**Kick-off: magnetic base probe positioner**

Our test-lab customers put a fine needle on single contact pads of a wafer, under a microscope. They need a small stand that sits on the probe station's steel platen, held by a magnet, and moves the needle in three directions by hand. We plan 300 a year.

**Use**
- The pads lie up to 25 mm below the platen's top face and up to 150 mm ahead of the stand's front edge, which stands at the platen's opening.
- Fine movement by finger: at least 10 mm in both horizontal directions and 5 mm vertically, readable to 0.02 mm or better. Lost motion on reversing: 0.02 mm at most.
- Straight pull-off on thick steel: at least 40 N. One hand must be able to peel the stand off without a tool, with no more than 60 N.
- It will get knocked. A sideways push on the body, up to its top, must tip it off the platen before the guides are damaged.

**Room and mass**
- With the needle at a pad, at any setting, no more than 120 mm deep behind its front edge and 135 mm high, because of the microscope bridge.
- No more than 0.8 kg.

**Needle and signal**
- Takes standard tungsten needles with a straight 0.508 mm shank, changed with tweezers.
- 50 ohm coaxial connection to the instrument, screened to within 25 mm of the needle's point. Signal and screen are insulated from the stand's body.

**Surroundings**
- Room air, 15 to 35 °C. Outside faces are wiped with isopropanol.

**Cost**
- Works cost under 350 euros at this volume.

Processes and suppliers are open.

## Design

## What the pads and the platen ask for

The needle itself presses very lightly. The loads that matter come from the magnet and from hands.

I aim for a magnet pull of about 70 N, and expect 50 to 85 N with the spread of grade and gap. The stand weighs 6.4 N and tips over a rim of 25.5 mm radius. With the body's top 78 mm up, a sideways push tips it at (85 + 6.4) × 25.5 / 78 = 30 N. On the housing, that is the worst case for the guides: about 1.5 N m at the lowest slide and 1.1 N m at the Y slide. The Z head reaches 122.5 mm, where 19 N tips the stand and loads the Y slide with 19 × (122.5 − 41) = 1550 N mm.

Fine travel and coarse reach are separate jobs. The slides cover one die, and an adjustable arm covers the 25 mm of depth.

## Three slides and where the heads go

| Choice | Taken | Alternative, and why it loses |
|---|---|---|
| Guides | Balls between hardened rods in milled channels | Plain slides: with the same 60 N preload, friction is 60 × 0.15 = 9 N a face, and a 3 N return spring can't move them. Finished bought slides put three precision assemblies into a 350 euro product |
| X and Y drive | Micrometer heads, 13 mm range | 25 mm heads unscrew 12 mm further: 108 mm deep becomes 120, before counting their longer thimbles |
| Z head | Sunk in the housing behind the Z slide, pushing through a window | On top of the Z carriage it stands 15 mm higher: 137.5 mm against 135 |
| Coarse height | Tilting, jointed arm | A 25 mm Z head unscrews 18.5 mm further: 122.5 + 18.5 = 141 mm high |
| Release | Peel off by the base plate | A switched magnet adds moving pieces and cost |

The base carries the X rail. A saddle runs on it and carries the Y rail on its top. The housing runs on that, with the Z slide on its front. The X head points to the rear and the Y head to one side, so neither hangs over the opening.

## Rolling without play

Each U-shaped carriage straddles its rail. A row of 3 mm balls runs on each side between four 2 mm rods. Aluminium channels hold the rods, so the aluminium never sees a ball contact. There are nine balls a row in X and seven in Y and Z.

A hard steel strip, the gib, presses on one rod pair. Its M2.5 set screws get 0.01 N m, so each pushes with 0.01 / (0.2 × 0.0025) = 20 N. X and Y have three screws and Z has two.

The X and Y spindles run in a trough in the rail and push a hardened pin in a lug under the carriage. An extension spring beside the spindle keeps them in contact. For X, 0.5 mm wire, 3.5 mm mean diameter and 44 coils give 70,000 × 0.5⁴ / (8 × 3.5³ × 44) = 0.29 N/mm. At 12.4 to 25.4 mm of stretch, that is 3.6 to 7.4 N. Y works out at 3.1 to 7.2 N.

In Z, a compression spring of 1.02 N/mm lifts the carriage against the spindle. It is squeezed by 4.6 to 11.1 mm, giving 4.7 to 11.3 N. The carriage and arm weigh about 1 N, so contact holds over the whole stroke.

## Getting the needle down to the wafer

A lever rocks in a mount on the Z carriage. A thumbscrew 9.2 mm ahead of the pivot sets it against a 25 N spring. A sprung plunger presses the lever's flank against one cheek to take up side play.

An upright, a link and a cross bar follow. The upright swivels, the link pitches and the needle holder rolls in the cross bar; all three hold by friction. Curved spring washers make up for creep in the plastics.

With the lever 5° down, the pitch joint stands 64 mm above the platen and 62 mm ahead of the front edge. The needle's point is 152 mm from the joint. At the worst setting, X fully back and Z fully up, the joint is 52 mm ahead and 69 mm up. The reach at 25 mm depth is then 52 + √(152² − 94²) = 171 mm. This steep pose needs the lead rolled to the top of the holder.

## Signal path

The probe shaft is a copper tube around bought semi-rigid cable. Its impedance is 60/√2.1 × ln(1.5/0.455) = 49 ohm. At the tip, a slightly bowed tube with a 0.6 mm bore springs the 0.508 mm shank and holds it without a screw.

That socket is 0.9 mm across and 15 mm long. In the shaft's own 1.9 mm bore it would lie at about 25 ohm, so a wider tip screen surrounds it, with air between screen and liner. Through epoxy, PEEK and air in turn, that gives 60 × √(ln(2.75/0.9) × (ln(1.3/0.9)/3.5 + ln(1.8/1.3)/3.2 + ln(2.75/1.8))) = 50 ohm. A ledge and a PEEK ring centre the liner.

In the holder, the soldering iron needs a 4 mm cavity, where the bare conductor would lie at 60 × ln(4/0.455) = 130 ohm. A sleeve on the conductor makes it 60 × ln(4/1.75) = 50 ohm, and the lead is soldered to that.

The upright, link and cross bar are plastic, so the screen doesn't touch the body.

## Magnet and base

A ferrite ring, 32 × 18 × 6 mm, sits 0.5 mm below the rim of a 51 mm steel cup. A boss lifts the base plate, so its underside is 12.5 mm above the platen and fingertips get under its corners. Lifting at the plate's nearest edge takes (85 + 6.4) × 25.5 / (25.5 + 25.4) = 46 N at most.

## Materials and processes at 300 a year

The aluminium pieces weigh about 400 g. In steel they alone would weigh nearly 1.2 kg.

| Pieces | Material | Process, and what it asks |
|---|---|---|
| Base, saddle, housing, Z pedestal, Z carriage | Aluminium 6061-T6, black anodised | Milled from bar; a casting would still need every channel and bore cut. Straight-through channels; fits masked |
| Brackets, end blocks, lugs, pusher, mount, lever | Same | Milled, drilled, tapped; round inside corners |
| Z collar | Same | Turned, cross-drilled |
| End plates | Steel DC01, blackened | Laser cut from 0.5 mm sheet |
| Gibs | Stainless spring steel 301 | Laser cut, 1 mm |
| Magnet cup | Steel DC01, nickel plated | Spun from 1.5 mm sheet, rim ground; round corner |
| Ball cages | Acetal | Moulded; pocket mouths 0.08 mm under the ball, so balls snap in |
| Upright; plunger | Acetal | Milled; turned |
| Link, cross bar | Cast PA6 | Milled from plate |
| Holder, lid, ferrule, joint sleeve, tip screen | Brass C360, nickel plated | Turned; holder also milled |
| Tip ring | PEEK | Turned |
| Thumbscrew | Stainless 303 | Turned |
| Springs | Stainless 301 | Coiled |
| Probe shaft tubes | Copper, nickel silver, PEEK | Cut to length; the core tube also bent |
| Label | PET | Laser cut |

Bought: micrometer heads, 24 rods, 47 balls, dowels and pins, magnet, semi-rigid cable, lead, crimp sleeve, needle, screws, nuts and washers.

## Order of assembly

1. With the saddle on its back, fit the lug and hook pin, then hook the spring between the saddle and its bracket.
2. Set the saddle on the base and screw the bracket down. Feed in gib, rods and caged balls from the open end. Close with end plates and end block, then set the gib.
3. Build the Z slide on the housing. Fit the housing to the saddle as in steps 1 and 2.
4. Fit the heads, then the magnet cup. The cup comes late to keep steel dust out of the races.
5. Fit the mount with its lever, then the upright. Solder up the probe shaft, fit it with its link and cross bar, and add the needle last.

## Check against the brief

- **Reach:** met, 171 mm against 150 at 25 mm depth with X fully back and Z fully up. Swivelling the arm brings the needle back to nearer pads.
- **Travel:** met, 13 mm in X and Y against 10, 6.5 mm in Z against 5.
- **Reading:** met, 0.5 mm a turn over 50 divisions is 0.01 mm, against 0.02.
- **Lost motion:** to be tested. Every spindle is spring-loaded over its whole stroke.
- **Pull-off of 40 N, peel under 60 N:** to be tested; estimated at 50 to 85 N and at most 46 N.
- **Knock:** to be tested. For a push on the housing I estimate 3850 to 4100 MPa at the ball contacts, against 4200 MPa that dents them. The margin is thin. At the Z head's end it becomes about 4100 × ∛(1.55 / 1.1) = 4600 MPa: a miss if the head counts as body, which the buyer has to say. The Y slide then needs longer ball rows, or the magnet a lower top pull.
- **Depth and height:** met, 108 mm and 122.5 mm with the heads fully out, against 120 and 135.
- **Mass:** met, about 0.65 kg against 0.8.
- **Needle:** met for the 0.508 mm shank; the grip is to be tested, and with it the change by tweezers.
- **Screening:** met, it ends 18 mm from the point, against 25.
- **50 ohm:** met by the sums above, 49 ohm in the cable and 50 ohm in the socket and at the solder joint. Steps about 1 mm long remain where the liner is held and where the cables are stripped.
- **Insulation:** met by layout; resistance to be tested.
- **Surroundings:** met for wiping; isopropanol attacks none of the outer metals and plastics. The bare copper tube darkens in air. Not shown for 15 to 35 °C: aluminium grows more than the steel in the slides, so the change in gib preload has to be worked out.
- **Cost:** not costed; before release, quotes and machining times have to be added up against the 350 euros. Bought rods and balls in milled channels, short heads and the unswitched magnet serve it.

Still open: wrenching the stand off by the housing or a head can dent the races, so users should take it by the base plate. The label must tell them, and the buyer must be asked whether that will do.

Trade-offs I accept:
- The slides are not sealed.
- The tip screen is 3.3 mm across and the shaft 2.4 mm, so the microscope sees a thicker tip.
- The thumbscrew has no lock nut and holds by thread friction.
- The magnet gathers steel dust, which comes off with tape.

design.py (build123d, millimetres) builds the pieces and their assembly, and ends with product, the parts list, where each made piece names the folder of its shop programs. Its other words: bodies: what moves as one, the first standing still; joins: how the copies of a body hold; joints: a tree, each at 0 in the pose drawn; after: joints that move first; stops: copies that meet at the end of a range; couples: gears, screws, belts and cables; followers: pushed along until they touch; springs: their two ends; cables: drawn only; order: each copy with the way it comes from, and how far; show: about six seconds of the product at work; along: threaded on before the wire is fixed; edge: stands at a table's edge; yearly: how many are made in a year; spec: the ratings, loads, sizes and flows of such a product; turn: leaves its place by turning; harnesses: wires and cables with their ends, holds and runs, cut to length. Part 1 of 2:

FILE: design.py
"""Three-axis probe positioner with a magnetic base."""
from collections import namedtuple
from math import cos, degrees, radians, sqrt, tan

from build123d import *


# Threads
PITCH = {2: 0.4, 2.5: 0.45, 3: 0.5, 4: 0.7, 5: 0.8}
CLEAR = {2: 2.4, 2.5: 2.9, 3: 3.4, 3.5: 3.7, 5: 5.5}
SINK = {2: (4.1, 2.2), 2.5: (4.8, 2.7), 3: (5.8, 3.2), 3.5: (6.2, 3.7)}  # counterbores: diameter, depth
TAP_DEPTH = 5.5
EDGE_BREAK = 0.3

# Ball slides: x along the travel and toward the head, z up from the fixed member, gib at +y
Slide = namedtuple("Slide", "pedestal width trough carriage span gap race balls travel stroke offset ahead screw gib_screws")
X = Slide(pedestal=44.4, width=24, trough=16, carriage=44.4, span=50.8, gap=0.3, race=4, balls=9,
          travel=12.7, stroke=13, offset=-4.4, ahead=2.35, screw=(22.5, 7.6), gib_screws=(-19, 0, 19))
Y = Slide(pedestal=39.2, width=X.width, trough=X.trough, carriage=38.1, span=X.carriage, gap=X.gap, race=X.race, balls=7,
          travel=X.travel, stroke=X.stroke, offset=2, ahead=10.8, screw=(16, 10.4), gib_screws=(-14.5, 0, 14.5))
Z = Slide(pedestal=38.1, width=20.4, trough=0, carriage=38.1, span=Y.carriage, gap=0.8, race=4.5, balls=Y.balls,
          travel=6.35, stroke=6.5, offset=-4, ahead=1.3, screw=(13, 11.8), gib_screws=(-9.5, 9.5))
PEDESTAL_H, TROUGH_Z, DRIVE_Z = 8, 1, 4
OVERRUN = 0.5  # from each end of the rated travel to the stop
ROD_D, CHANNEL_W = 2, 5.4
LAND_W, LAND_H = 1.2, 1.1  # keeps the two rods of a channel in their corners
BALL_D, BALL_PITCH = 3, 4  # each row is as long as its travel allows
ROD_RISE = (CHANNEL_W - ROD_D) / 2
ROD_REACH = sqrt(((BALL_D + ROD_D) / 2) ** 2 - ROD_RISE**2)
RACE_GAP = 2 * ROD_REACH - ROD_D
TUNNEL_H = 8.5
CAGE_W, CAGE_T, CAGE_END, POCKET_D, POCKET_MOUTH = 6, 1.2, 2.3, 3.08, 2.92  # the balls snap into their pockets
GIB_W, GIB_T, GIB_ROOM = 5.2, 1, 1.5  # the gib backs off to let the balls in; its screws are set to 0.01 N m
DRIVE_Y = 4.2  # spindle on one side of the trough, spring on the other
LUG_L, LUG_W, LUG_H, LUG_SCREWS = 19.5, 6, 7, (10, 16)
THRUST_D, THRUST_SEAT, PIN_L, PIN_Z, PIN_DEPTH = 3, 2.97, 10, 2.5, 5  # in the saddle the pin and lug holes go through
HOOK_D, HOOK_NECK = 2, 0.5  # DIN 1469 grooved pin
SWELL = 0.05
PLATE_T, PLATE_PLAY = 0.5, 0.3
HOUSING_PLATE_W, HOUSING_PLATE_H, HOUSING_PLATE_CORNER = 40, 14, 3.5

# Magnet and base
CUP_D, CUP_H, CUP_T, CUP_R = 51, 8, 1.5, 1.5
MAGNET_D, MAGNET_BORE, MAGNET_T = 32, 18, 6  # pulls about 70 N
BOSS_D, BOSS_H, CUP_TAP = 40, 4.5, 10
BASE_L, BASE_T, SADDLE_H = 56, 11.5, 13

# Micrometer bracket and end block
BRACKET_W, BRACKET_L, BRACKET_H, BRACKET_Z, STEP_L = 25.4, 11, 14, -2.2, 7
BLOCK_T, BLOCK_SCREW_Y = (BASE_L - X.pedestal) / 2, 9.5
STEM_BORE, STEM_SCREW_X = 9.5, 13.2  # takes a 9.5 h6 micrometer stem, which seats on its floor
SPINDLE_HOLE, SPRING_HOLE, SPRING_DEPTH, ANCHOR_X, ANCHOR_TAP = 5.4, 5, 11.5, 9.5, 11  # pushed home, the spring has its loop over the screw

# Housing, collar and Z slide
HOUSING_H, SLOPE, EDGE_R = 40.7, 21, 2
LABEL_W, LABEL_H, LABEL_T = 32, 26.5, 0.25
COLUMN_Y, CROSS_Z = -13.5, 34
COLLAR_D, COLLAR_H, COLLAR_SCREWS = 20.6, 6.8, (45, 135)
SPIGOT_BORE, SPIGOT_D, SPIGOT_L, SPIGOT_DEPTH = 13, 12.97, 9.3, 9.7
Z_PEDESTAL_Z, Z_CARRIAGE_T, CAP_SCREW = 23, 15, (5.2, 5)
REBATE_L, REBATE_H = 1.5, 2  # clears the collar
PEDESTAL_SCREWS, PEDESTAL_DOWELS = 11, ((-9.8, 5.5), (1, -5.5))
DOWEL_D, DOWEL_L, DOWEL_SEAT, DOWEL_SLIP = 2.5, 8, 2.48, 2.52  # ISO 8734
PUSHER_W, PUSHER_L, PUSHER_TAP, BALL_DEPTH = 5, 21.5, 6.5, 2.2
KEYWAY_W, KEYWAY_Z = 5.04, TUNNEL_H + 1  # holds the pusher square in its window
WINDOW_W, WINDOW_L, WINDOW_R, WINDOW_DEPTH = 5.6, 14.55, 2.2, 12.5
WELL_D, WELL_Z, Z_SPRING_HOLE, Z_SPRING_DEPTH = 6.6, 19, 5.4, 12.5

# Micrometer heads, alike but for their stroke
STEM_D, SLEEVE_L, SPINDLE_D, LEAD = 9.49, 16, 5, 0.5
STEM_L, SPINDLE_OUT = 9.5, 17.5  # the spindle stands this far out of the stem at zero
THIMBLE_D, THIMBLE_L, BEVEL_D, BEVEL_L, DIVISIONS = 12.3, 26.5, 10.4, 4, 50
KNURL_D, KNURL_DEPTH, KNURL_TEETH, KNURL_ROW = 13.3, 0.3, 36, 0.9
KNURL_BANDS = ((13.2, 3), (16.7, 10))  # start, rows
TICK_W, TICK_DEPTH, SCALE_Z = 0.15, 0.1, 0.3
END_CAP_D, END_CAP_H, END_CAP_THREAD = 8.8, 3.5, 4
Z_HEAD_RISE = 1.2
COLLAR_DEPTH = STEM_L - Z_HEAD_RISE

# Mount and tilt lever: the arm points to -x
FLANGE_W, FLANGE_T, MOUNT_H, MOUNT_X = 30, 6.5, 15.8, -10.7
ARM_W, ARM_L, ARM_R, ROOF_T, CHIN_ANGLE = 14.4, 39.3, 3.2, 4.5, 30
MOUNT_SCREW_Y = 10.3
PIVOT_X, PIVOT_Z = -19.8, -2.8
PIVOT_L = 14
LEVER_W, LEVER_H, LEVER_NOSE, LEVER_R, TILT = 9.5, 8, 29.2, 1.5, 5
LEVER_TAIL, FORK_W, FORK_END, FORK_R = 11.8, 9.6, -4, 3.2
SEAT_D, SEAT_X, LEVER_SEAT, ROOF_SEAT = 6, 8, 6.5, 3.3
PLUNGER_D, PLUNGER_L = 4.4, 2.5  # holds the lever's greased flank flat against one cheek
PLUNGER_BORE, PLUNGER_DEPTH, PLUNGER_X, PLUNGER_Z = 4.5, 8.3, -4.2, 0.5
ANVIL_X = -8.8  # a hard pin under the thumbscrew
THUMB_X, THUMB_D, THUMB_H, THUMB_CHAMFER, THUMB_TEETH = -29, 10.2, 7.7, 0.7, 32
THUMB_NECK_D, THUMB_NECK_H, THUMB_L, THUMB_THREAD = 8, 1.8, 8.7, 3
THUMB_DOME, UNDERCUT_D, UNDERCUT_L = 4, 2.3, 1.1
DOME_H = THUMB_DOME - sqrt(THUMB_DOME**2 - THUMB_THREAD**2 / 4)

# Insulating links
UPRIGHT_X, UPRIGHT_W, UPRIGHT_H, UPRIGHT_Y, FOOT_Y, SWIVEL = -26.6, 10, 24.5, 7, -5, 1.5
LINK_T, LINK_H, BOLT_Z = 7, 9.5, 19.5
LINK_NOSE, LINK_TAIL, TAIL_H = 14.6, 9.5, 5.5
LINK_TAP = 8
TONGUE_W, TONGUE_H, GROOVE_W, GROOVE_H = 5.54, 1.5, 5.5, 1.7  # keys the cross bar to the link, a push fit
DIMPLE_D, DIMPLES = 4, ((-5.5, 4.5), (5.3, 3.1))  # place, height of the floor
BAR_L, HOLDER_Y, HOLDER_HOLE = 26.5, -UPRIGHT_Y - LINK_T, 6.5
BOLT_D, BOLT_PITCH, BOLT_L, NUT_AF, NUT_T = 3.5, 0.794, 19, 7.9, 2.6  # 6-32 UNC
WASHER_T = 0.5
SPRING_WASHER_T = 0.4  # takes up the creep of the plastics

# Coaxial holder: z along it, from the cross bar's back face
HEAD_D, HEAD_AF, HEAD_L, SHOULDER_T, SQUARE_L = 9.2, 6.6, 9, 1, 1.5
RIB_PITCH, RIB_GAP, RIB_DEPTH, RIBS = 1.6, 0.6, 0.4, 4
SHANK_D, SHANK_PITCH, SHANK_L, SHANK_THREAD, SHANK_LEAD, PANEL_NUT_T = 6.35, 0.706, 9.2, 4.5, 0.5, 1.8  # 1/4-36 UNS
NOSE_D, NOSE_L, NOSE_TIP_D, NOSE_TAPER, BEAD_D, BEAD_L = 5.4, 27.5, 3.4, 1.5, 4.8, 3
HOLDER_BORE, HOLDER_DEPTH, COAX_BORE, CAVITY_D, CAVITY_Z = 2.45, 20, 2, 4, 2
LID_D, LID_T, LID_GRIP, LID_LEAD = 5, 1.5, 0.02, 0.2  # pressed in cold, once the lead is on
PORT_D, PORT_Z, SOLDER_PLAY = 3.6, 5, 0.05
FERRULE_D, FERRULE_L, FERRULE_CHAMFER, FERRULE_SPIGOT = 5, 6, 0.6, 1.2
BARREL_D, BARREL_L, FERRULE_BORE = 2.3, 4, 1.6  # goes between the dielectric and the braid of RG174
CRIMP_AF, CRIMP_L, BRAID_D, LEAD_D = 3.25, 6, 2.6, 2.5  # the sleeve as closed by a 0.128 inch hexagon die

# Probe shaft: semi-rigid 50 ohm line in a tube, with the needle's socket at its tip
SCREEN_D, SCREEN_BORE, SHAFT_L, LINER_OUT = 2.4, 1.9, 120, 0.8
LINER_D, LINER_BORE, LINER_L = 1.8, 1.3, 15.5
SCREEN_Z = LINER_L - LINER_OUT  # the screen tube starts behind the socket
SCREEN_L = SHAFT_L - NOSE_L + HOLDER_DEPTH - SCREEN_Z
TIP_D, TIP_BORE, TIP_LEDGE, TIP_GRIP = 3.3, 2.75, 1, 4  # air around the liner brings the socket to 50 ohm
RING_D, RING_BORE, RING_L = 2.7, 1.85, 1
JOINT_D, JOINT_L = 1.75, 3.5  # brings the conductor to 50 ohm in the holder's cavity
COAX_D, DIELECTRIC_D, CONDUCTOR_D = 1.78, 1.5, 0.455  # 0.070 inch semi-rigid cable
COAX_L, DIELECTRIC_OUT, CONDUCTOR_OUT = SHAFT_L + LINER_OUT - LINER_L + CAVITY_Z, 0.5, 3.5
CORE_D, CORE_BORE, CORE_L, CORE_MOUTH = 0.9, 0.6, 15, 0.8
BOW, BOW_R = 2, 10  # the bowed core tube springs a straight 0.508 shank by 0.13, with about 4 N
SOCKET_L, SOCKET_Z = 4, 8
NEEDLE_D, NEEDLE_OUT, NEEDLE_TIP, NEEDLE_BEND = 0.508, 12.2, 5.5, 45
NEEDLE_IN = 13  # as far as the end of the conductor

BASE_ON_Z = (Align.CENTER, Align.CENTER, Align.MIN)
TOP_ON_Z = (Align.CENTER, Align.CENTER, Align.MAX)
STANDING = (Align.CENTER, Align.MIN)
SIDES = (-1, 1)


def ends(s):
    return [-s.ahead - OVERRUN, s.travel - s.ahead + OVERRUN]


def lug_place(s):
    """The thrust lug meets the bracket at one end of the travel."""
    return Pos(s.pedestal / 2 - s.offset - ends(s)[1], -DRIVE_Y, TUNNEL_H)


def hook_x(s):
    """The hook pin meets the end block at the other."""
    return (HOOK_D - s.pedestal) / 2 - s.offset - ends(s)[0]


def stretch(s):
    return round(s.pedestal / 2 + ANCHOR_X - s.offset - hook_x(s) + HOOK_D, 2)


# Where the spindles bear
SPINDLE_L = SCALE_Z + STEM_L + SPINDLE_OUT
THRUST_OUT = STEP_L + BRACKET_L - STEM_L - SPINDLE_OUT + X.travel + OVERRUN
THRUST_DEPTH = PIN_L - THRUST_OUT + 0.5
Z_TIP = HOUSING_H + COLLAR_H + Z_HEAD_RISE - STEM_L - SPINDLE_OUT + Z.ahead
PUSHER_X = Z_TIP - (BALL_D - BALL_DEPTH) - PUSHER_W / 2 - Z_PEDESTAL_Z - Z.offset
WINDOW_X = Z.offset + PUSHER_X + sum(ends(Z)) / 2

# Springs
Spring = namedtuple("Spring", "wire outer active_coils free_length fitted_length ends")
ROOF_Z = MOUNT_H / 2 - ROOF_T
X_SPRING = Spring(0.5, 4, 44, 29, stretch(X), "hooks")
Y_SPRING = Spring(0.5, 4, 40, 26.5, stretch(Y), "hooks")
Z_SPRING = Spring(0.6, 5, 13, 23, round((Z.pedestal - PUSHER_W) / 2 + Z.offset + PUSHER_X, 2), "closed")
LEVER_SPRING = Spring(0.8, 4.8, 9, 15.5, 11.4, "closed")
PLUNGER_SPRING = Spring(0.7, 4.2, 4, 7.9, round(PLUNGER_DEPTH + FORK_W - LEVER_W - PLUNGER_L, 2), "closed")


def facing(way, *points):
    """Hole mouths on a face that looks this way."""
    return [Plane(point, z_dir=way).location for point in points]


def block_holes(x, z):
    return [Pos(x, side * BLOCK_SCREW_Y, z) for side in SIDES]


def pedestal_holes(s):
    return [hole for end in SIDES for hole in block_holes(end * (s.pedestal + BLOCK_T) / 2, 0)]


def end_holes(length, y, z):
    return [hole for end in SIDES for side in SIDES for hole in facing((end, 0, 0), (end * length / 2, side * y, z))]


def gib_holes(s):
    return facing((0, 1, 0), *[(x, s.span / 2, s.race) for x in s.gib_screws])


def gib_wall(s):
    return (s.span - s.width) / 2 - RACE_GAP - ROD_D - GIB_ROOM


def lug_holes(s):
    return [lug_place(s) * Pos(0, 0, LUG_H) * hole for hole in LUG_HOLES]


def hook_hole(s):
    return facing((0, 0, -1), (hook_x(s), DRIVE_Y, TUNNEL_H))


# Hole patterns
Y_ON_SADDLE = Pos(0, 0, SADDLE_H) * Rot(0, 0, -90)
Z_ON_HOUSING = Plane((0, -Y.span / 2, Z_PEDESTAL_Z), x_dir=(0, 0, 1), z_dir=(0, -1, 0)).location
CUP_HOLE = facing((0, 0, -1), (0, 0, -BASE_T - BOSS_H))
SADDLE_HOLES = [Y_ON_SADDLE * hole for hole in pedestal_holes(Y)]
BLOCK_HOLES = block_holes(BLOCK_T / 2, PEDESTAL_H)
LUG_HOLES = facing((0, 0, -1), *[(-x, 0, -LUG_H) for x in LUG_SCREWS])
THRUST_HOLE = facing((1, 0, 0), (0, 0, DRIVE_Z - TUNNEL_H))
STEM_HOLE = facing((1, 0, 0), (STEP_L + BRACKET_L, -DRIVE_Y, DRIVE_Z))
SPINDLE_MOUTH = facing((-1, 0, 0), (0, -DRIVE_Y, DRIVE_Z))
SPRING_MOUTH = facing((-1, 0, 0), (0, DRIVE_Y, DRIVE_Z))
ANCHOR_HOLE = facing((0, 0, -1), (ANCHOR_X, DRIVE_Y, BRACKET_Z))
STEM_SCREW_HOLES = [Pos(STEM_SCREW_X, -DRIVE_Y, BRACKET_Z + BRACKET_H), *facing((0, -1, 0), (STEM_SCREW_X, -BRACKET_W / 2, DRIVE_Z))]
COLUMN_HOLE = [Pos(0, COLUMN_Y, HOUSING_H)]
CROSS_HOLES = [hole for end in SIDES for hole in facing((end, 0, 0), (end * Y.carriage / 2, COLUMN_Y, CROSS_Z))]
FRONT_HOLES = [Z_ON_HOUSING * spot for spot in GridLocations(PEDESTAL_SCREWS, PEDESTAL_SCREWS, 2, 2)]
Z_PEDESTAL_HOLES = [Pos(0, 0, PEDESTAL_H) * spot for spot in GridLocations(PEDESTAL_SCREWS, PEDESTAL_SCREWS, 2, 2)]
FRONT_DOWEL_HOLES = [Z_ON_HOUSING * Pos(x, y) for x, y in PEDESTAL_DOWELS]
Z_DOWEL_HOLES = [Pos(x, y, PEDESTAL_H) for x, y in PEDESTAL_DOWELS]
Z_SPRING_MOUTH = facing((-1, 0, 0), (-Z.pedestal / 2, 0, DRIVE_Z))
COLLAR_HOLES = [Rot(0, 0, angle) * Pos(COLLAR_D / 2, 0, COLLAR_H / 2) * Rot(0, 90, 0) for angle in COLLAR_SCREWS]
PUSHER_HOLE = [Pos(PUSHER_X, 0, Z_CARRIAGE_T)]
BALL_HOLE = facing((1, 0, 0), (PUSHER_W / 2, 0, -KEYWAY_Z - Y.span / 2 - COLUMN_Y))
MOUNT_HOLES = [Pos(MOUNT_X, side * MOUNT_SCREW_Y, Z_CARRIAGE_T) for side in SIDES]
FLANGE_HOLES = facing((-1, 0, 0), *[(-FLANGE_T, side * MOUNT_SCREW_Y, 0) for side in SIDES])
CHEEK_HOLE = facing((0, 1, 0), (PIVOT_X, ARM_W / 2, PIVOT_Z))
THUMB_HOLE = [Pos(THUMB_X, 0, MOUNT_H / 2)]
ROOF_HOLE = facing((0, 0, -1), (PIVOT_X + SEAT_X, 0, ROOF_Z))
LEVER_EYE = facing((0, 1, 0), (0, LEVER_W / 2, 0))
PLUNGER_HOLE = facing((0, 1, 0), (PLUNGER_X, LEVER_W / 2, PLUNGER_Z))
ANVIL_HOLE = [Pos(ANVIL_X, 0, LEVER_H / 2)]
LEVER_SEAT_HOLE = [Pos(SEAT_X, 0, LEVER_H / 2)]
LEVER_NOSE_HOLE = [Pos(UPRIGHT_X, 0, LEVER_H / 2)]
FOOT_HOLE = [Pos(0, 0, LINK_T)]
BOLT_HOLE = facing((0, -1, 0), (0, UPRIGHT_Y, BOLT_Z))
LINK_EYE = facing((0, 1, 0), (0, LINK_T, 0))
LINK_NOSE_HOLE = facing((-1, 0, 0), (GROOVE_H - LINK_NOSE, LINK_T / 2, 0))
BAR_SCREW_HOLE = facing((-1, 0, 0), (-LINK_T, LINK_T / 2, 0))
BAR_EYE = facing((-1, 0, 0), (-LINK_T, HOLDER_Y, 0))
PORT_HOLE = facing((1, 0, 0), (HEAD_AF / 2, 0, PORT_Z))

# Outlines
HOUSING_SIDE = [(-Y.span / 2, Y.gap), (Y.span / 2, Y.gap), (Y.span / 2, HOUSING_H - SLOPE), (Y.span / 2 - SLOPE, HOUSING_H), (-Y.span / 2, HOUSING_H)]
MOUNT_CHIN = [(-ARM_L, ROOF_Z), (-ARM_L, -MOUNT_H / 2), ((MOUNT_H - ROOF_T) / tan(radians(CHIN_ANGLE)) - ARM_L, -MOUNT_H / 2)]
UPRIGHT_SIDE = [(FOOT_Y, 0), (UPRIGHT_Y + LINK_T, 0), (UPRIGHT_Y + LINK_T, UPRIGHT_H), (UPRIGHT_Y, UPRIGHT_H), (UPRIGHT_Y, LINK_T), (FOOT_Y, LINK_T)]
LINK_SIDE = [(-LINK_NOSE, -LINK_H / 2), (0, -LINK_H / 2), (LINK_TAIL, -TAIL_H / 2), (LINK_TAIL, TAIL_H / 2), (0, LINK_H / 2), (-LINK_NOSE, LINK_H / 2)]


def drill(holes, d, depth):
    with Locations(holes):
        Cylinder(d / 2, depth, align=TOP_ON_Z, mode=Mode.SUBTRACT)


def tap_blind(holes, d, depth=TAP_DEPTH):
    drill(holes, d, depth)
    drill(holes, d - PITCH[d], depth + 2 * PITCH[d])


def counterbore(holes, d, depth):
    with Locations(holes):
        CounterBoreHole(CLEAR[d] / 2, SINK[d][0] / 2, SINK[d][1], depth)


def turned(*profile):
    """A solid of revolution about z, from (radius, z) points."""
    with BuildPart() as body:
        with BuildSketch(Plane.XZ):
            Polygon(*profile, align=None)
        revolve(axis=Axis.Z)
    return body.part


def pedestal(s):
    with BuildPart() as rail:
        with BuildSketch(Plane.YZ):
            Rectangle(s.width, PEDESTAL_H, align=STANDING)
            with Locations([(side * s.width / 2, s.race) for side in SIDES]):
                Rectangle(2 * ROD_D, CHANNEL_W, mode=Mode.SUBTRACT)
            with Locations((0, s.race)):
                Rectangle(s.width - 2 * (ROD_D - LAND_H), LAND_W)
            if s.trough:
                with Locations((0, TROUGH_Z)):
                    Rectangle(s.trough, PEDESTAL_H, align=STANDING, mode=Mode.SUBTRACT)
        extrude(amount=s.pedestal / 2, both=True)
    return rail.part


def carriage(s, blank):
    """Gives a blank the tunnel, channels and screw holes of a carriage."""
    with BuildPart() as body:
        add(blank)
        with BuildSketch(Plane.YZ):
            Rectangle(s.width + 2 * RACE_GAP, TUNNEL_H, align=STANDING)
            with Locations((GIB_ROOM / 2, s.race)):
                Rectangle(s.width + 2 * (RACE_GAP + ROD_D) + GIB_ROOM, CHANNEL_W)
            with Locations((-s.width / 2 - RACE_GAP - ROD_D, s.race)):
                Rectangle(2 * LAND_H, LAND_W, mode=Mode.SUBTRACT)
        extrude(amount=s.carriage / 2, both=True, mode=Mode.SUBTRACT)
        tap_blind(end_holes(s.carriage, *s.screw), 3)
        drill(gib_holes(s), 2.5, gib_wall(s))
        if s.trough:
            tap_blind(lug_holes(s), 2.5)
            drill(hook_hole(s), HOOK_D, PIN_DEPTH)
    return body.part


def star(d, teeth):
    """The section of a knurl."""
    return [Vector(d / 2 - KNURL_DEPTH * (k % 2), 0).rotate(Axis.Z, 180 * k / teeth) for k in range(2 * teeth)]


def make_cup():
    with BuildPart() as cup:
        Cylinder(CUP_D / 2, CUP_H, align=BASE_ON_Z)
        fillet(cup.edges().sort_by(Axis.Z)[0], CUP_R + CUP_T)
        offset(amount=-CUP_T, openings=cup.faces().sort_by(Axis.Z)[-1])
        Hole(CLEAR[5] / 2)
    return cup.part


def make_base():
    with BuildPart() as base:
        Box(BASE_L, X.span, BASE_T, align=TOP_ON_Z)
        Cylinder(BOSS_D / 2, BASE_T + BOSS_H, align=TOP_ON_Z)
        add(pedestal(X))
        tap_blind(pedestal_holes(X), 2)
        tap_blind(CUP_HOLE, 5, CUP_TAP)
    return base.part


def make_saddle():
    with BuildPart() as saddle:
        with Locations((0, 0, X.gap)):
            Box(X.carriage, X.span, SADDLE_H - X.gap, align=BASE_ON_Z)
        add(Y_ON_SADDLE * pedestal(Y))
        tap_blind(SADDLE_HOLES, 2)
    return carriage(X, saddle.part)


def make_housing():
    with BuildPart() as housing:
        with BuildSketch(Plane.YZ):
            Polygon(*HOUSING_SIDE, align=None)
        extrude(amount=Y.carriage / 2, both=True)
        square = housing.edges().group_by(Axis.Z)[0] + housing.edges().group_by(Axis.Y)[0]
        fillet(housing.edges() - square, EDGE_R)
        drill(COLUMN_HOLE, SPIGOT_BORE, SPIGOT_DEPTH)
        drill(COLUMN_HOLE, WELL_D, HOUSING_H - WELL_Z)
        drill(CROSS_HOLES, 4, Y.carriage / 2)
        with BuildSketch(Z_ON_HOUSING * Pos(WINDOW_X, 0)):
            RectangleRounded(WINDOW_L, WINDOW_W, WINDOW_R)
        extrude(amount=-WINDOW_DEPTH, mode=Mode.SUBTRACT)
        tap_blind(FRONT_HOLES, 2)
        drill(FRONT_DOWEL_HOLES, DOWEL_SEAT, PIN_DEPTH)
    return carriage(Y, housing.part)


def make_label():
    with BuildPart() as label:
        with BuildSketch():
            RectangleRounded(LABEL_W, LABEL_H, EDGE_R)
        extrude(amount=LABEL_T)
    return label.part


def make_z_pedestal():
    with BuildPart() as rail:
        add(pedestal(Z))
        with BuildSketch(Pos(WINDOW_X, 0)):
            RectangleRounded(WINDOW_L, WINDOW_W, WINDOW_R)
        extrude(amount=PEDESTAL_H, mode=Mode.SUBTRACT)
        with Locations((Z.pedestal / 2, 0)):
            Box(2 * REBATE_L, Z.width, 2 * REBATE_H, mode=Mode.SUBTRACT)
        counterbore(Z_PEDESTAL_HOLES, 2, PEDESTAL_H)
        drill(Z_DOWEL_HOLES, DOWEL_SLIP, PEDESTAL_H)
        drill(Z_SPRING_MOUTH, Z_SPRING_HOLE, Z_SPRING_DEPTH)
        tap_blind(end_holes(Z.pedestal, *CAP_SCREW), 2.5)
    return rail.part


def make_z_carriage():
    with BuildPart() as block:
        with BuildSketch(Plane.XY.offset(Z.gap)):
            RectangleRounded(Z.carriage, Z.span, EDGE_R)
        extrude(amount=Z_CARRIAGE_T - Z.gap)
        Box(Z.carriage, KEYWAY_W, KEYWAY_Z, align=BASE_ON_Z, mode=Mode.SUBTRACT)
        drill(MOUNT_HOLES, 3, Z_CARRIAGE_T - TUNNEL_H)
        counterbore(PUSHER_HOLE, 2.5, Z_CARRIAGE_T)
    return carriage(Z, block.part)


def make_pusher():
    with BuildPart() as pusher:
        Box(PUSHER_W, PUSHER_W, PUSHER_L, align=TOP_ON_Z)
        tap_blind([Pos()], 2.5, PUSHER_TAP)
        drill(BALL_HOLE, THRUST_SEAT, BALL_DEPTH)
    return pusher.part


def make_lug():
    with BuildPart() as lug:
        Box(LUG_L, LUG_W, LUG_H, align=(Align.MAX, Align.CENTER, Align.MAX))
        counterbore(LUG_HOLES, 2.5, LUG_H)
        drill(THRUST_HOLE, THRUST_SEAT, THRUST_DEPTH)
    return lug.part


def make_bracket():
    with BuildPart() as bracket:
        with BuildSketch(Plane.XZ):
            Rectangle(STEP_L, PEDESTAL_H, align=Align.MIN)
            with Locations((STEP_L, BRACKET_Z)):
                Rectangle(BRACKET_L, BRACKET_H, align=Align.MIN)
        extrude(amount=BRACKET_W / 2, both=True)
        counterbore(BLOCK_HOLES, 2, PEDESTAL_H)
        drill(STEM_HOLE, STEM_BORE, STEM_L)
        drill(SPINDLE_MOUTH, SPINDLE_HOLE, STEP_L + BRACKET_L)
        drill(SPRING_MOUTH, SPRING_HOLE, SPRING_DEPTH)
        tap_blind(ANCHOR_HOLE, 2, ANCHOR_TAP)
        drill(STEM_SCREW_HOLES, 2.5, TAP_DEPTH)
    return bracket.part


def make_end_block():
    with BuildPart() as block:
        Box(BLOCK_T, BRACKET_W, PEDESTAL_H, align=(Align.MIN, Align.CENTER, Align.MIN))
        counterbore(BLOCK_HOLES, 2, PEDESTAL_H)
    return block.part


def end_plate(s, width, height, passes, corner=0):
    with BuildPart() as plate:
        with BuildSketch() as outline:
            with Locations((0, s.gap)):
                Rectangle(width, height - s.gap, align=STANDING)
            if corner:
                chamfer(outline.vertices().group_by(Axis.Y)[-1], corner)
            Rectangle(passes + 2 * PLATE_PLAY, PEDESTAL_H + PLATE_PLAY, align=STANDING, mode=Mode.SUBTRACT)
            with Locations([(side * s.screw[0], s.screw[1]) for side in SIDES]):
                Circle(CLEAR[3] / 2, mode=Mode.SUBTRACT)
        extrude(amount=PLATE_T)
    return plate.part


def make_saddle_plate():
    return end_plate(X, X.span, SADDLE_H, BRACKET_W)


def make_housing_plate():
    return end_plate(Y, HOUSING_PLATE_W, HOUSING_PLATE_H, BRACKET_W, HOUSING_PLATE_CORNER)


def make_carriage_plate():
    return end_plate(Z, Z.span - 2 * EDGE_R, Z_CARRIAGE_T, Z.width)


def make_pedestal_plate():
    with BuildPart() as plate:
        with BuildSketch():
            with Locations((0, REBATE_H)):
                Rectangle(Z.width, PEDESTAL_H - REBATE_H, align=STANDING)
            with Locations([(side * CAP_SCREW[0], CAP_SCREW[1]) for side in SIDES]):
                Circle(CLEAR[2.5] / 2, mode=Mode.SUBTRACT)
        extrude(amount=PLATE_T)
    return plate.part


def make_cage(s):
    with BuildPart() as cage:
        Box((s.balls - 1) * BALL_PITCH + 2 * CAGE_END, CAGE_W, CAGE_T)
        with GridLocations(BALL_PITCH, 0, s.balls, 1):
            Hole(POCKET_MOUTH / 2)
            Sphere(POCKET_D / 2, mode=Mode.SUBTRACT)
    return cage.part


def make_gib(s):
    with BuildPart() as gib:
        Box(int(s.carriage), GIB_W, GIB_T, align=BASE_ON_Z)
    return gib.part


def make_collar():
    with BuildPart() as collar:
        Cylinder(COLLAR_D / 2, COLLAR_H, align=BASE_ON_Z)
        Cylinder(SPIGOT_D / 2, SPIGOT_L, align=TOP_ON_Z)
        ends = collar.edges().filter_by(GeomType.CIRCLE).sort_by(Axis.Z)
        chamfer([ends[0], ends[-1]], EDGE_BREAK)
        Hole(SPINDLE_HOLE / 2)
        drill([Pos(0, 0, COLLAR_H)], STEM_BORE, COLLAR_DEPTH)
        drill(COLLAR_HOLES, 2.5, COLLAR_D / 2)
    return collar.part


def make_mount():
    with BuildPart() as mount:
        with BuildSketch() as plan:
            Rectangle(FLANGE_T, FLANGE_W, align=(Align.MAX, Align.CENTER))
            Rectangle(ARM_L, ARM_W, align=(Align.MAX, Align.CENTER))
            fillet(plan.vertices().group_by(Axis.X)[1].sort_by(Axis.Y)[1:3], ARM_R)
        extrude(amount=MOUNT_H / 2, both=True)
        with BuildSketch(Plane.XZ):
            Polygon(*MOUNT_CHIN, align=None)
        extrude(amount=ARM_W, both=True, mode=Mode.SUBTRACT)
        with BuildSketch(Pos(FORK_END, 0, ROOF_Z)):
            RectangleRounded(ARM_L, FORK_W, FORK_R, align=(Align.MAX, Align.CENTER))
        extrude(amount=-MOUNT_H, mode=Mode.SUBTRACT)
        counterbore(FLANGE_HOLES, 3, FLANGE_T)
        drill(CHEEK_HOLE, DOWEL_SEAT, ARM_W)
        drill(THUMB_HOLE, THUMB_THREAD, ROOF_T)
        drill(ROOF_HOLE, SEAT_D, ROOF_SEAT)
    return mount.part


def make_lever():
    with BuildPart() as lever:
        with Locations(((LEVER_TAIL - LEVER_NOSE) / 2, 0)):
            Box(LEVER_NOSE + LEVER_TAIL, LEVER_W, LEVER_H)
        fillet(lever.edges().filter_by(Axis.Z).group_by(Axis.X)[0], LEVER_R)
        drill(LEVER_EYE, DOWEL_SLIP, LEVER_W)
        drill(PLUNGER_HOLE, PLUNGER_BORE, PLUNGER_DEPTH)
        drill(ANVIL_HOLE, THRUST_SEAT, LEVER_H)
        drill(LEVER_SEAT_HOLE, SEAT_D, LEVER_SEAT)
        drill(LEVER_NOSE_HOLE, 3, LEVER_H)
    return lever.part


def make_plunger():
    with BuildPart() as plunger:
        Cylinder(PLUNGER_D / 2, PLUNGER_L, align=BASE_ON_Z)
        chamfer(plunger.edges().sort_by(Axis.Z)[-1], EDGE_BREAK)
    return plunger.part


def make_thumbscrew():
    r, tip, top = THUMB_D / 2, THUMB_THREAD / 2, THUMB_NECK_H + THUMB_H
    with BuildPart() as screw:
        with BuildSketch(Plane.XZ):
            with BuildLine():
                side = Polyline((0, -THUMB_L), (0, top), (r - THUMB_CHAMFER, top), (r, top - THUMB_CHAMFER), (r, THUMB_NECK_H),
                                (THUMB_NECK_D / 2, THUMB_NECK_H), (THUMB_NECK_D / 2, 0), (UNDERCUT_D / 2, 0), (UNDERCUT_D / 2, -UNDERCUT_L),
                                (tip, -UNDERCUT_L), (tip, DOME_H - THUMB_L))
                RadiusArc(side @ 1, side @ 0, THUMB_DOME)
            make_face()
        revolve(axis=Axis.Z)
        with PolarLocations(r, THUMB_TEETH):
            Box(sqrt(2) * KNURL_DEPTH, sqrt(2) * KNURL_DEPTH, top, (0, 0, 45), BASE_ON_Z, Mode.SUBTRACT)
    return screw.part


def make_upright():
    with BuildPart() as upright:
        with BuildSketch(Plane.YZ):
            Polygon(*UPRIGHT_SIDE, align=None)
        extrude(amount=UPRIGHT_W / 2, both=True)
        drill(FOOT_HOLE, CLEAR[3], LINK_T)
        drill(BOLT_HOLE, *SINK[BOLT_D])
        drill(BOLT_HOLE, CLEAR[BOLT_D], LINK_T)
    return upright.part


def make_link():
    with BuildPart() as link:
        with BuildSketch(Plane.XZ):
            Polygon(*LINK_SIDE, align=None)
        extrude(amount=-LINK_T)
        drill(LINK_EYE, CLEAR[BOLT_D], LINK_T)
        with Locations((-LINK_NOSE, LINK_T / 2)):
            Box(2 * GROOVE_H, LINK_T, GROOVE_W, mode=Mode.SUBTRACT)
        tap_blind(LINK_NOSE_HOLE, 3, LINK_TAP)
        for x, floor in DIMPLES:
            drill([Pos(x, LINK_T / 2, LINK_H / 2)], DIMPLE_D, LINK_H / 2 - floor)
    return link.part


def make_cross_bar():
    with BuildPart() as bar:
        with Locations((0, LINK_T)):
            Box(LINK_T, BAR_L, LINK_H, align=(Align.MAX, Align.MAX, Align.CENTER))
        Box(TONGUE_H, LINK_T, TONGUE_W, align=(Align.MIN, Align.MIN, Align.CENTER))
        drill(BAR_SCREW_HOLE, CLEAR[3], LINK_T + TONGUE_H)
        drill(BAR_EYE, HOLDER_HOLE, LINK_T)
    return bar.part


def make_holder():
    with BuildPart() as holder:
        add(turned((0, -NOSE_L), (NOSE_TIP_D / 2, -NOSE_L), (BEAD_D / 2, NOSE_TAPER - NOSE_L), (BEAD_D / 2, BEAD_L - NOSE_L),
                   (NOSE_D / 2, BEAD_L - NOSE_L), (NOSE_D / 2, -SHANK_L - SHANK_LEAD), (SHANK_D / 2, -SHANK_L), (SHANK_D / 2, 0),
                   (HEAD_D / 2, 0), (HEAD_D / 2, HEAD_L), (0, HEAD_L)))
        with Locations([(0, 0, SHOULDER_T + k * RIB_PITCH) for k in range(RIBS)]):
            add(make_tube(HEAD_D, HEAD_D - 2 * RIB_DEPTH, RIB_GAP), mode=Mode.SUBTRACT)
        for z, flats in ((SHOULDER_T, 2), (HEAD_L - SQUARE_L, 4)):
            with Locations((0, 0, z)), PolarLocations(HEAD_AF / 2, flats):
                Box(HEAD_D, HEAD_D, HEAD_L, align=(Align.MIN, Align.CENTER, Align.MIN), mode=Mode.SUBTRACT)
        Hole(COAX_BORE / 2)
        drill(facing((0, 0, -1), (0, 0, -NOSE_L)), HOLDER_BORE, HOLDER_DEPTH)
        drill([Pos(0, 0, HEAD_L)], CAVITY_D, HEAD_L - CAVITY_Z)
        drill([Pos(0, 0, HEAD_L)], LID_D, LID_T)
        drill(PORT_HOLE, PORT_D, HEAD_AF / 2)
    return holder.part


def make_lid():
    with BuildPart() as lid:
        Cylinder((LID_D + LID_GRIP) / 2, LID_T, align=BASE_ON_Z)
        chamfer(lid.edges().sort_by(Axis.Z)[0], LID_LEAD)
    return lid.part


def make_ferrule():
    with BuildPart() as ferrule:
        Cylinder(FERRULE_D / 2, FERRULE_L, align=BASE_ON_Z)
        chamfer(ferrule.edges().sort_by(Axis.Z)[-1], FERRULE_CHAMFER)
        Cylinder(BARREL_D / 2, FERRULE_L + BARREL_L, align=BASE_ON_Z)
        Cylinder((PORT_D - SOLDER_PLAY) / 2, FERRULE_SPIGOT, align=TOP_ON_Z)
        Hole(FERRULE_BORE / 2)
    return ferrule.part


def make_crimp_sleeve():
    with BuildPart() as sleeve:
        with BuildSketch():
            RegularPolygon(CRIMP_AF / 2, 6, major_radius=False)
        extrude(amount=CRIMP_L)
        Hole(BRAID_D / 2)
    return sleeve.part


def make_tip_screen():
    with BuildPart() as screen:
        Cylinder(TIP_D / 2, SCREEN_Z + TIP_GRIP, align=BASE_ON_Z)
        Hole(SCREEN_BORE / 2)
        drill(facing((0, 0, -1), (0, 0, 0)), TIP_BORE, SCREEN_Z - TIP_LEDGE)
        drill([Pos(0, 0, SCREEN_Z + TIP_GRIP)], HOLDER_BORE, TIP_GRIP)
    return screen.part


def make_core_tube():
    with BuildPart() as core:
        with BuildLine(Plane.XZ) as path:
            FilletPolyline((0, CORE_L), (0, NEEDLE_IN), (NEEDLE_IN / 2 * tan(radians(BOW)), NEEDLE_IN / 2), (0, 0), radius=BOW_R)
        with BuildSketch(Plane.XY.offset(CORE_L)):
            Circle(CORE_D / 2)
            Circle(CORE_BORE / 2, mode=Mode.SUBTRACT)
        sweep(path=path.line)
        Cone(CORE_MOUTH / 2, 0, CORE_MOUTH / 2, rotation=(0, BOW, 0), align=BASE_ON_Z, mode=Mode.SUBTRACT)
    return core.part


def make_tube(d, bore, length):
    with BuildPart() as tube:
        Cylinder(d / 2, length, align=BASE_ON_Z)
        Hole(bore / 2)
    return tube.part


def make_spring(spring):
    return make_tube(spring.outer, spring.outer - 2 * spring.wire, spring.fitted_length)


def make_sleeve(s):
    """The fixed part of a micrometer head: stem, index line, and a tick for each turn."""
    with BuildPart() as ticks:
        Box(STEM_D, TICK_W, SLEEVE_L, align=(Align.MIN, Align.CENTER, Align.MIN))
        with Locations([(STEM_D / 2, 1.4 * (-1) ** k, SCALE_Z + k * LEAD) for k in range(int(s.stroke / LEAD) + 1)]):
            Box(STEM_D / 2, 1.8, TICK_W)
        Cylinder(STEM_D / 2 - TICK_DEPTH, SLEEVE_L, align=BASE_ON_Z, mode=Mode.SUBTRACT)
    with BuildPart() as sleeve:
        add(Pos(0, 0, -STEM_L) * make_tube(STEM_D, SPINDLE_D, STEM_L + SLEEVE_L))
        chamfer(sleeve.faces().sort_by(Axis.Z)[0].outer_wire().edges(), EDGE_BREAK)
        add(ticks.part, rotation=(0, 0, 180), mode=Mode.SUBTRACT)
    return sleeve.part


def make_thimble():
    """The moving part of a micrometer head: thimble and spindle."""
    r, root, bore = THIMBLE_D / 2, KNURL_D / 2 - KNURL_DEPTH - 0.05, STEM_D / 2 + 0.1
    with BuildPart() as thimble:
        add(turned((0, 0), (BEVEL_D / 2, 0), (r, BEVEL_L), (r, KNURL_BANDS[0][0] - 0.3), (root, KNURL_BANDS[0][0]),
                   (root, THIMBLE_L - 0.5), (root - 0.5, THIMBLE_L), (0, THIMBLE_L)))
        lean = (r - BEVEL_D / 2) / BEVEL_L
        for count, length in ((DIVISIONS, 2.4), (DIVISIONS // 5, 3.6)):
            with BuildSketch(Plane.XZ, mode=Mode.PRIVATE) as tick:
                floor = BEVEL_D / 2 - TICK_DEPTH
                Polygon((floor, 0), (r, 0), (r, length), (floor + lean * length, length), align=None)
            groove = extrude(tick.sketch, TICK_W / 2, both=True, mode=Mode.PRIVATE)
            with PolarLocations(0, count):
                add(groove, mode=Mode.SUBTRACT)
        for start, rows in KNURL_BANDS:
            for row in range(rows + 1):
                with BuildSketch(Plane.XY.offset(start + row * KNURL_ROW)):
                    Polygon(*star(KNURL_D, KNURL_TEETH), align=None, rotation=row % 2 * 180 / KNURL_TEETH)
            loft(ruled=True)
        Cylinder(bore, SLEEVE_L, align=BASE_ON_Z, mode=Mode.SUBTRACT)
        drill([Pos(0, 0, THIMBLE_L)], SPINDLE_D, END_CAP_THREAD + 1)
        with Locations((0, 0, -SPINDLE_L)):
            Cylinder(SPINDLE_D / 2, SPINDLE_L + SLEEVE_L, align=BASE_ON_Z)
    return thimble.part


def make_end_cap():
    with BuildPart() as cap:
        Cylinder(END_CAP_D / 2, END_CAP_H, align=BASE_ON_Z)
        chamfer(cap.edges().sort_by(Axis.Z)[-1], EDGE_BREAK)
        Cylinder(SPINDLE_D / 2, END_CAP_THREAD, align=TOP_ON_Z)
        drill(facing((-1, 0, 0), (-END_CAP_D / 2, 0, END_CAP_H / 2)), 1.8, 2)
    return cap.part


def make_needle():
    with BuildPart() as needle:
        Cylinder(NEEDLE_D / 2, NEEDLE_IN + NEEDLE_OUT, align=BASE_ON_Z)
        knee = Axis((-1, 0, 0), (0, 1, 0))
        revolve(needle.faces().sort_by(Axis.Z)[0], knee, NEEDLE_BEND)
        point = Cone(0.02, NEEDLE_D / 2, NEEDLE_TIP, align=TOP_ON_Z, mode=Mode.PRIVATE)
        add(point.rotate(knee, NEEDLE_BEND))
    return needle.part


def make_ball():
    with BuildPart() as ball:
        Sphere(BALL_D / 2)
    return ball.part


def make_pin(d, length):
    with BuildPart() as pin:
        Cylinder(d / 2, length, align=BASE_ON_Z)
        chamfer(pin.edges().filter_by(GeomType.CIRCLE), d / 10)
    return pin.part


def make_hook_pin():
    with BuildPart() as pin:
        add(make_pin(HOOK_D, PIN_L))
        add(Pos(0, 0, PIN_L / 2) * make_pin(HOOK_D + SWELL, PIN_L / 2))
        with Locations((0, 0, DRIVE_Z - PIN_Z - HOOK_NECK)):
            add(make_tube(HOOK_D + SWELL, HOOK_D - 2 * HOOK_NECK, 2 * HOOK_NECK), mode=Mode.SUBTRACT)
    return pin.part


def socketed(body, z, key, depth):
    with BuildPart() as screw:
        add(body)
        with BuildSketch(Plane.XY.offset(z)):
            RegularPolygon(key / 2, 6, major_radius=False)
        extrude(amount=-depth, mode=Mode.SUBTRACT)
    return screw.part


def shank(d, length):
    return turned((0, -length), (0.38 * d, -length), (d / 2, 0.12 * d - length), (d / 2, 0), (0, 0))


def make_cap_screw(d, length):
    head, key = {2: (3.8, 1.5), 2.5: (4.5, 2), 3: (5.5, 2.5), 3.5: (5.7, 2.8), 5: (8.5, 4)}[d]
    with BuildPart() as screw:
        Cylinder(head / 2, d, align=BASE_ON_Z)
        chamfer(screw.edges().sort_by(Axis.Z)[-1], d / 10)
        add(shank(d, length))
    return socketed(screw.part, d, key, 0.55 * d)


def make_button_screw(d, length):
    head, high, key = {2.5: (4.7, 1.4, 1.5), 3: (5.7, 1.65, 2)}[d]
    with BuildPart() as screw:
        with BuildSketch(Plane.XZ):
            with BuildLine():
                rim = Polyline((0.21 * head, high), (0, high), (0, 0), (head / 2, 0), (head / 2, 0.15 * high))
                RadiusArc(rim @ 0, rim @ 1, 0.6 * head)
            make_face()
        revolve(axis=Axis.Z)
        add(shank(d, length))
    return socketed(screw.part, high, key, 0.65 * high)


def make_set_screw(d, length):
    return socketed(shank(d, length), 0, {2.5: 1.3, 4: 2}[d], 0.39 * length)


def make_nut(d, thick):
    with BuildPart() as nut:
        Cylinder(0.58 * NUT_AF, thick, align=BASE_ON_Z)
        chamfer(nut.edges().sort_by(Axis.Z)[-1], 0.5)
        with BuildSketch():
            RegularPolygon(NUT_AF / 2, 6, major_radius=False)
        extrude(amount=thick, mode=Mode.INTERSECT)
        Hole(d / 2)
    return nut.part


# Frames of the assembly
ALONG_X = Rot(0, 90, 0)
CUP = Pos(0, 0, CUP_H) * Rot(180, 0, 0)
BASE = Pos(0, 0, CUP_H + BOSS_H + BASE_T)
SADDLE = BASE * Pos(X.offset, 0)
Y_RAIL = SADDLE * Y_ON_SADDLE
HOUSING = Y_RAIL * Pos(Y.offset, 0)
Z_RAIL = HOUSING * Z_ON_HOUSING
Z_CARRIAGE = Z_RAIL * Pos(Z.offset, 0)
STAGES = [(X, BASE, SADDLE), (Y, Y_RAIL, HOUSING), (Z, Z_RAIL, Z_CARRIAGE)]
BRACKETS = [rail * Pos(s.pedestal / 2, 0) for s, rail, _ in STAGES[:2]]
LUGS = [frame * lug_place(s) for s, _, frame in STAGES[:2]]
END_BLOCKS = [rail * Pos(-s.pedestal / 2 - BLOCK_T, 0) for s, rail, _ in STAGES[:2]]
ROWS = [s for s, _, _ in STAGES for side in SIDES]
CAGES = [rail * Pos(s.offset / 2, side * (s.width + RACE_GAP) / 2, s.race) * Rot(90, 0, 0) for s, rail, _ in STAGES for side in SIDES]
BALL_PLACES = [[cage * spot * Rot(-90, 0, 0) for spot in GridLocations(BALL_PITCH, 0, s.balls, 1)] for s, cage in zip(ROWS, CAGES)]
ANCHORS = [bracket * Pos(ANCHOR_X + (HOOK_D + X_SPRING.wire) / 2, DRIVE_Y, DRIVE_Z) * Rot(0, -90, 90) for bracket in BRACKETS]
COLLAR = HOUSING * COLUMN_HOLE[0]
Z_SEAT = Z_RAIL * Pos(Z_SPRING_MOUTH[0].position) * ALONG_X
SLEEVES = [*[bracket * Pos(STEM_HOLE[0].position) * ALONG_X for bracket in BRACKETS], COLLAR * Pos(0, 0, COLLAR_H + Z_HEAD_RISE) * Rot(0, 0, -45)]
THIMBLES = [sleeve * Pos(0, 0, SCALE_Z + s.ahead) for s, sleeve in zip((X, Y, Z), SLEEVES)]
PUSHER = Z_CARRIAGE * Pos(PUSHER_X, 0, KEYWAY_Z)
MOUNT = Z_CARRIAGE * Pos(MOUNT_X, 0, Z_CARRIAGE_T) * ALONG_X
PIVOT = MOUNT * Pos(PIVOT_X, 0, PIVOT_Z)
LEVER = PIVOT * Pos(0, (LEVER_W - FORK_W) / 2) * Rot(0, -TILT, 0)
PLUNGER_SEAT = LEVER * PLUNGER_HOLE[0] * Pos(0, 0, -PLUNGER_DEPTH)
ROOF = MOUNT * ROOF_HOLE[0] * Pos(0, 0, -ROOF_SEAT)
THUMB_TIP_Z = PIVOT_Z + (THUMB_X - PIVOT_X) * tan(radians(TILT)) + (LEVER_H / 2 + THUMB_DOME) / cos(radians(TILT)) - THUMB_DOME
THUMBSCREW = MOUNT * Pos(THUMB_X, 0, THUMB_TIP_Z + THUMB_L)
UPRIGHT = LEVER * LEVER_NOSE_HOLE[0] * Rot(0, 0, SWIVEL)
LINK = UPRIGHT * Pos(0, UPRIGHT_Y + LINK_T, BOLT_Z)
BAR = LINK * Pos(-LINK_NOSE, 0)
SHAFT = BAR * Pos(0, HOLDER_Y) * ALONG_X
HOLDER = SHAFT * Rot(0, 0, 40)
FERRULE = HOLDER * PORT_HOLE[0]
TIP = SHAFT * Pos(0, 0, -SHAFT_L)
MOUTH = TIP * Pos(0, 0, -LINER_OUT)
COAX = MOUTH * Pos(0, 0, LINER_L)


def rods(s, length, outer):
    y = (s.width + RACE_GAP) / 2 + (ROD_REACH if outer else -ROD_REACH)
    return [Pos(-int(length) / 2, side * y, s.race + level * ROD_RISE) * ALONG_X for side in SIDES for level in SIDES]


def plates(length):
    return [Rot(0, 0, turn) * Plane.YZ.offset(length / 2).location for turn in (180, 0)]

def gib_face(s, x=0, out=0):
    return Pos(x, s.width / 2 + RACE_GAP + ROD_D + out, s.race) * Rot(-90, 0, 0)


def sunk(frame, holes, d):
    return [frame * hole * Pos(0, 0, -SINK[d][1]) for hole in holes]


if __name__ == "__main__":
    long_rod, middle_rod, short_rod = (make_pin(ROD_D, int(length)) for length in (X.pedestal, Y.pedestal, Z.pedestal))
    ball, bracket, end_block = make_ball(), make_bracket(), make_end_block()
    block_screw, plate_screw, thimble = make_cap_screw(2, 10), make_button_screw(3, 5), make_thimble()
    short_set, middle_set, long_set = (make_set_screw(2.5, length) for length in (3, 4, 8))
    assembly = Compound(children=[
        BASE * make_base(),  # Base-1
        CUP * make_cup(),  # Cup-1
        CUP * Pos(0, 0, CUP_T) * make_tube(MAGNET_D, MAGNET_BORE, MAGNET_T),  # Magnet-1
        CUP * Pos(0, 0, CUP_T) * make_cap_screw(5, 10),  # Cup screw-1
        SADDLE * make_saddle(),  # Saddle-1
        HOUSING * make_housing(),  # Housing-1
        HOUSING * Pos(0, (Y.span - SLOPE) / 2, HOUSING_H - SLOPE / 2) * Rot(-45, 0, 0) * make_label(),  # Label-1
        Z_RAIL * make_z_pedestal(),  # Z pedestal-1
        *[HOUSING * hole * Pos(0, 0, -DOWEL_L / 2) * make_pin(DOWEL_D, DOWEL_L) for hole in FRONT_DOWEL_HOLES],  # Dowel
        Z_CARRIAGE * make_z_carriage(),  # Z carriage-1
        *[place * bracket for place in BRACKETS],  # Bracket
        *[place * end_block for place in END_BLOCKS],  # End block
        *[place * block_screw for frame in BRACKETS + END_BLOCKS for place in sunk(frame, BLOCK_HOLES, 2)],  # Block screw
        *[place * block_screw for place in sunk(Z_RAIL, Z_PEDESTAL_HOLES, 2)],  # Block screw
        *[BASE * place * long_rod for place in rods(X, X.pedestal, False)],  # Long rod
        *[SADDLE * place * long_rod for place in rods(X, X.carriage, True)],  # Long rod
        *[Y_RAIL * place * middle_rod for place in rods(Y, Y.pedestal, False)],  # Middle rod
        *[HOUSING * place * short_rod for place in rods(Y, Y.carriage, True)],  # Short rod
        *[Z_RAIL * place * short_rod for place in rods(Z, Z.pedestal, False)],  # Short rod
        *[Z_CARRIAGE * place * short_rod for place in rods(Z, Z.carriage, True)],  # Short rod
        *[place * make_cage(X) for place in CAGES[:2]],  # Long cage
        *[place * make_cage(Y) for place in CAGES[2:]],  # Cage
        *[place * ball for row in BALL_PLACES for place in row],  # Ball
        SADDLE * gib_face(X) * make_gib(X),  # Long gib-1
        *[frame * gib_face(s) * make_gib(s) for s, _, frame in STAGES[1:]],  # Short gib
        *[SADDLE * gib_face(X, x, GIB_T + 8) * long_set for x in X.gib_screws],  # Long set screw
        *[HOUSING * gib_face(Y, x, GIB_T + 4) * middle_set for x in Y.gib_screws],  # Set screw
        *[COLLAR * hole * Pos(0, 0, 4 - (COLLAR_D - STEM_D) / 2) * middle_set for hole in COLLAR_HOLES],  # Set screw
        *[place * Pos(STEM_SCREW_X, -DRIVE_Y, DRIVE_Z + STEM_D / 2 + 3) * short_set for place in BRACKETS],  # Short set screw
        *[Z_CARRIAGE * gib_face(Z, x, GIB_T + 4) * middle_set for x in Z.gib_screws],  # Set screw
        *[SADDLE * place * make_saddle_plate() for place in plates(X.carriage)],  # Saddle plate
        *[HOUSING * place * make_housing_plate() for place in plates(Y.carriage)],  # Housing plate
        *[Z_CARRIAGE * place * make_carriage_plate() for place in plates(Z.carriage)],  # Carriage plate
        *[Z_RAIL * place * make_pedestal_plate() for place in plates(Z.pedestal)],  # Pedestal plate
        *[frame * hole * plate_screw for s, _, frame in STAGES for hole in end_holes(s.carriage + 2 * PLATE_T, *s.screw)],  # Plate screw
        *[Z_RAIL * hole * make_button_screw(2.5, 5) for hole in end_holes(Z.pedestal + 2 * PLATE_T, *CAP_SCREW)],  # Small plate screw
        *[place * make_lug() for place in LUGS],  # Thrust lug
        *[place * THRUST_HOLE[0] * Pos(0, 0, THRUST_OUT - PIN_L) * make_pin(THRUST_D, PIN_L) for place in LUGS],  # Thrust pin
        *[place * make_cap_screw(2.5, 8) for frame in LUGS for place in sunk(frame, LUG_HOLES, 2.5)],  # Pusher screw
        *[frame * Pos(hook_x(s), DRIVE_Y, PIN_Z) * make_hook_pin() for s, _, frame in STAGES[:2]],  # Hook pin
        *[place * ANCHOR_HOLE[0] * block_screw for place in BRACKETS],  # Anchor screw
        ANCHORS[0] * make_spring(X_SPRING),  # X spring-1
        ANCHORS[1] * make_spring(Y_SPRING),  # Y spring-1
        Z_SEAT * make_spring(Z_SPRING),  # Z spring-1
        PUSHER * make_pusher(),  # Pusher-1
        PUSHER * BALL_HOLE[0] * Pos(0, 0, BALL_D / 2 - BALL_DEPTH) * ball,  # Thrust ball-1
        sunk(Z_CARRIAGE, PUSHER_HOLE, 2.5)[0] * make_cap_screw(2.5, 8),  # Pusher screw-5
        COLLAR * make_collar(),  # Collar-1
        *[HOUSING * hole * Pos(0, 0, 8 - (Y.carriage - SPIGOT_D) / 2) * make_set_screw(4, 8) for hole in CROSS_HOLES],  # Collar screw
        *[place * make_sleeve(X) for place in SLEEVES[:2]],  # Sleeve
        *[place * thimble for place in THIMBLES[:2]],  # Thimble
        SLEEVES[2] * make_sleeve(Z),  # Z sleeve-1
        THIMBLES[2] * thimble,  # Z thimble-1
        *[place * Pos(0, 0, THIMBLE_L) * make_end_cap() for place in THIMBLES[1:]],  # End cap
        MOUNT * make_mount(),  # Mount-1
        *[place * make_cap_screw(3, 8) for place in sunk(MOUNT, FLANGE_HOLES, 3)],  # Mount screw
        LEVER * make_lever(),  # Lever-1
        LEVER * ANVIL_HOLE[0] * Pos(0, 0, -LEVER_H) * make_pin(THRUST_D, LEVER_H),  # Anvil-1
        PLUNGER_SEAT * make_spring(PLUNGER_SPRING),  # Plunger spring-1
        PLUNGER_SEAT * Pos(0, 0, PLUNGER_SPRING.fitted_length) * make_plunger(),  # Plunger-1
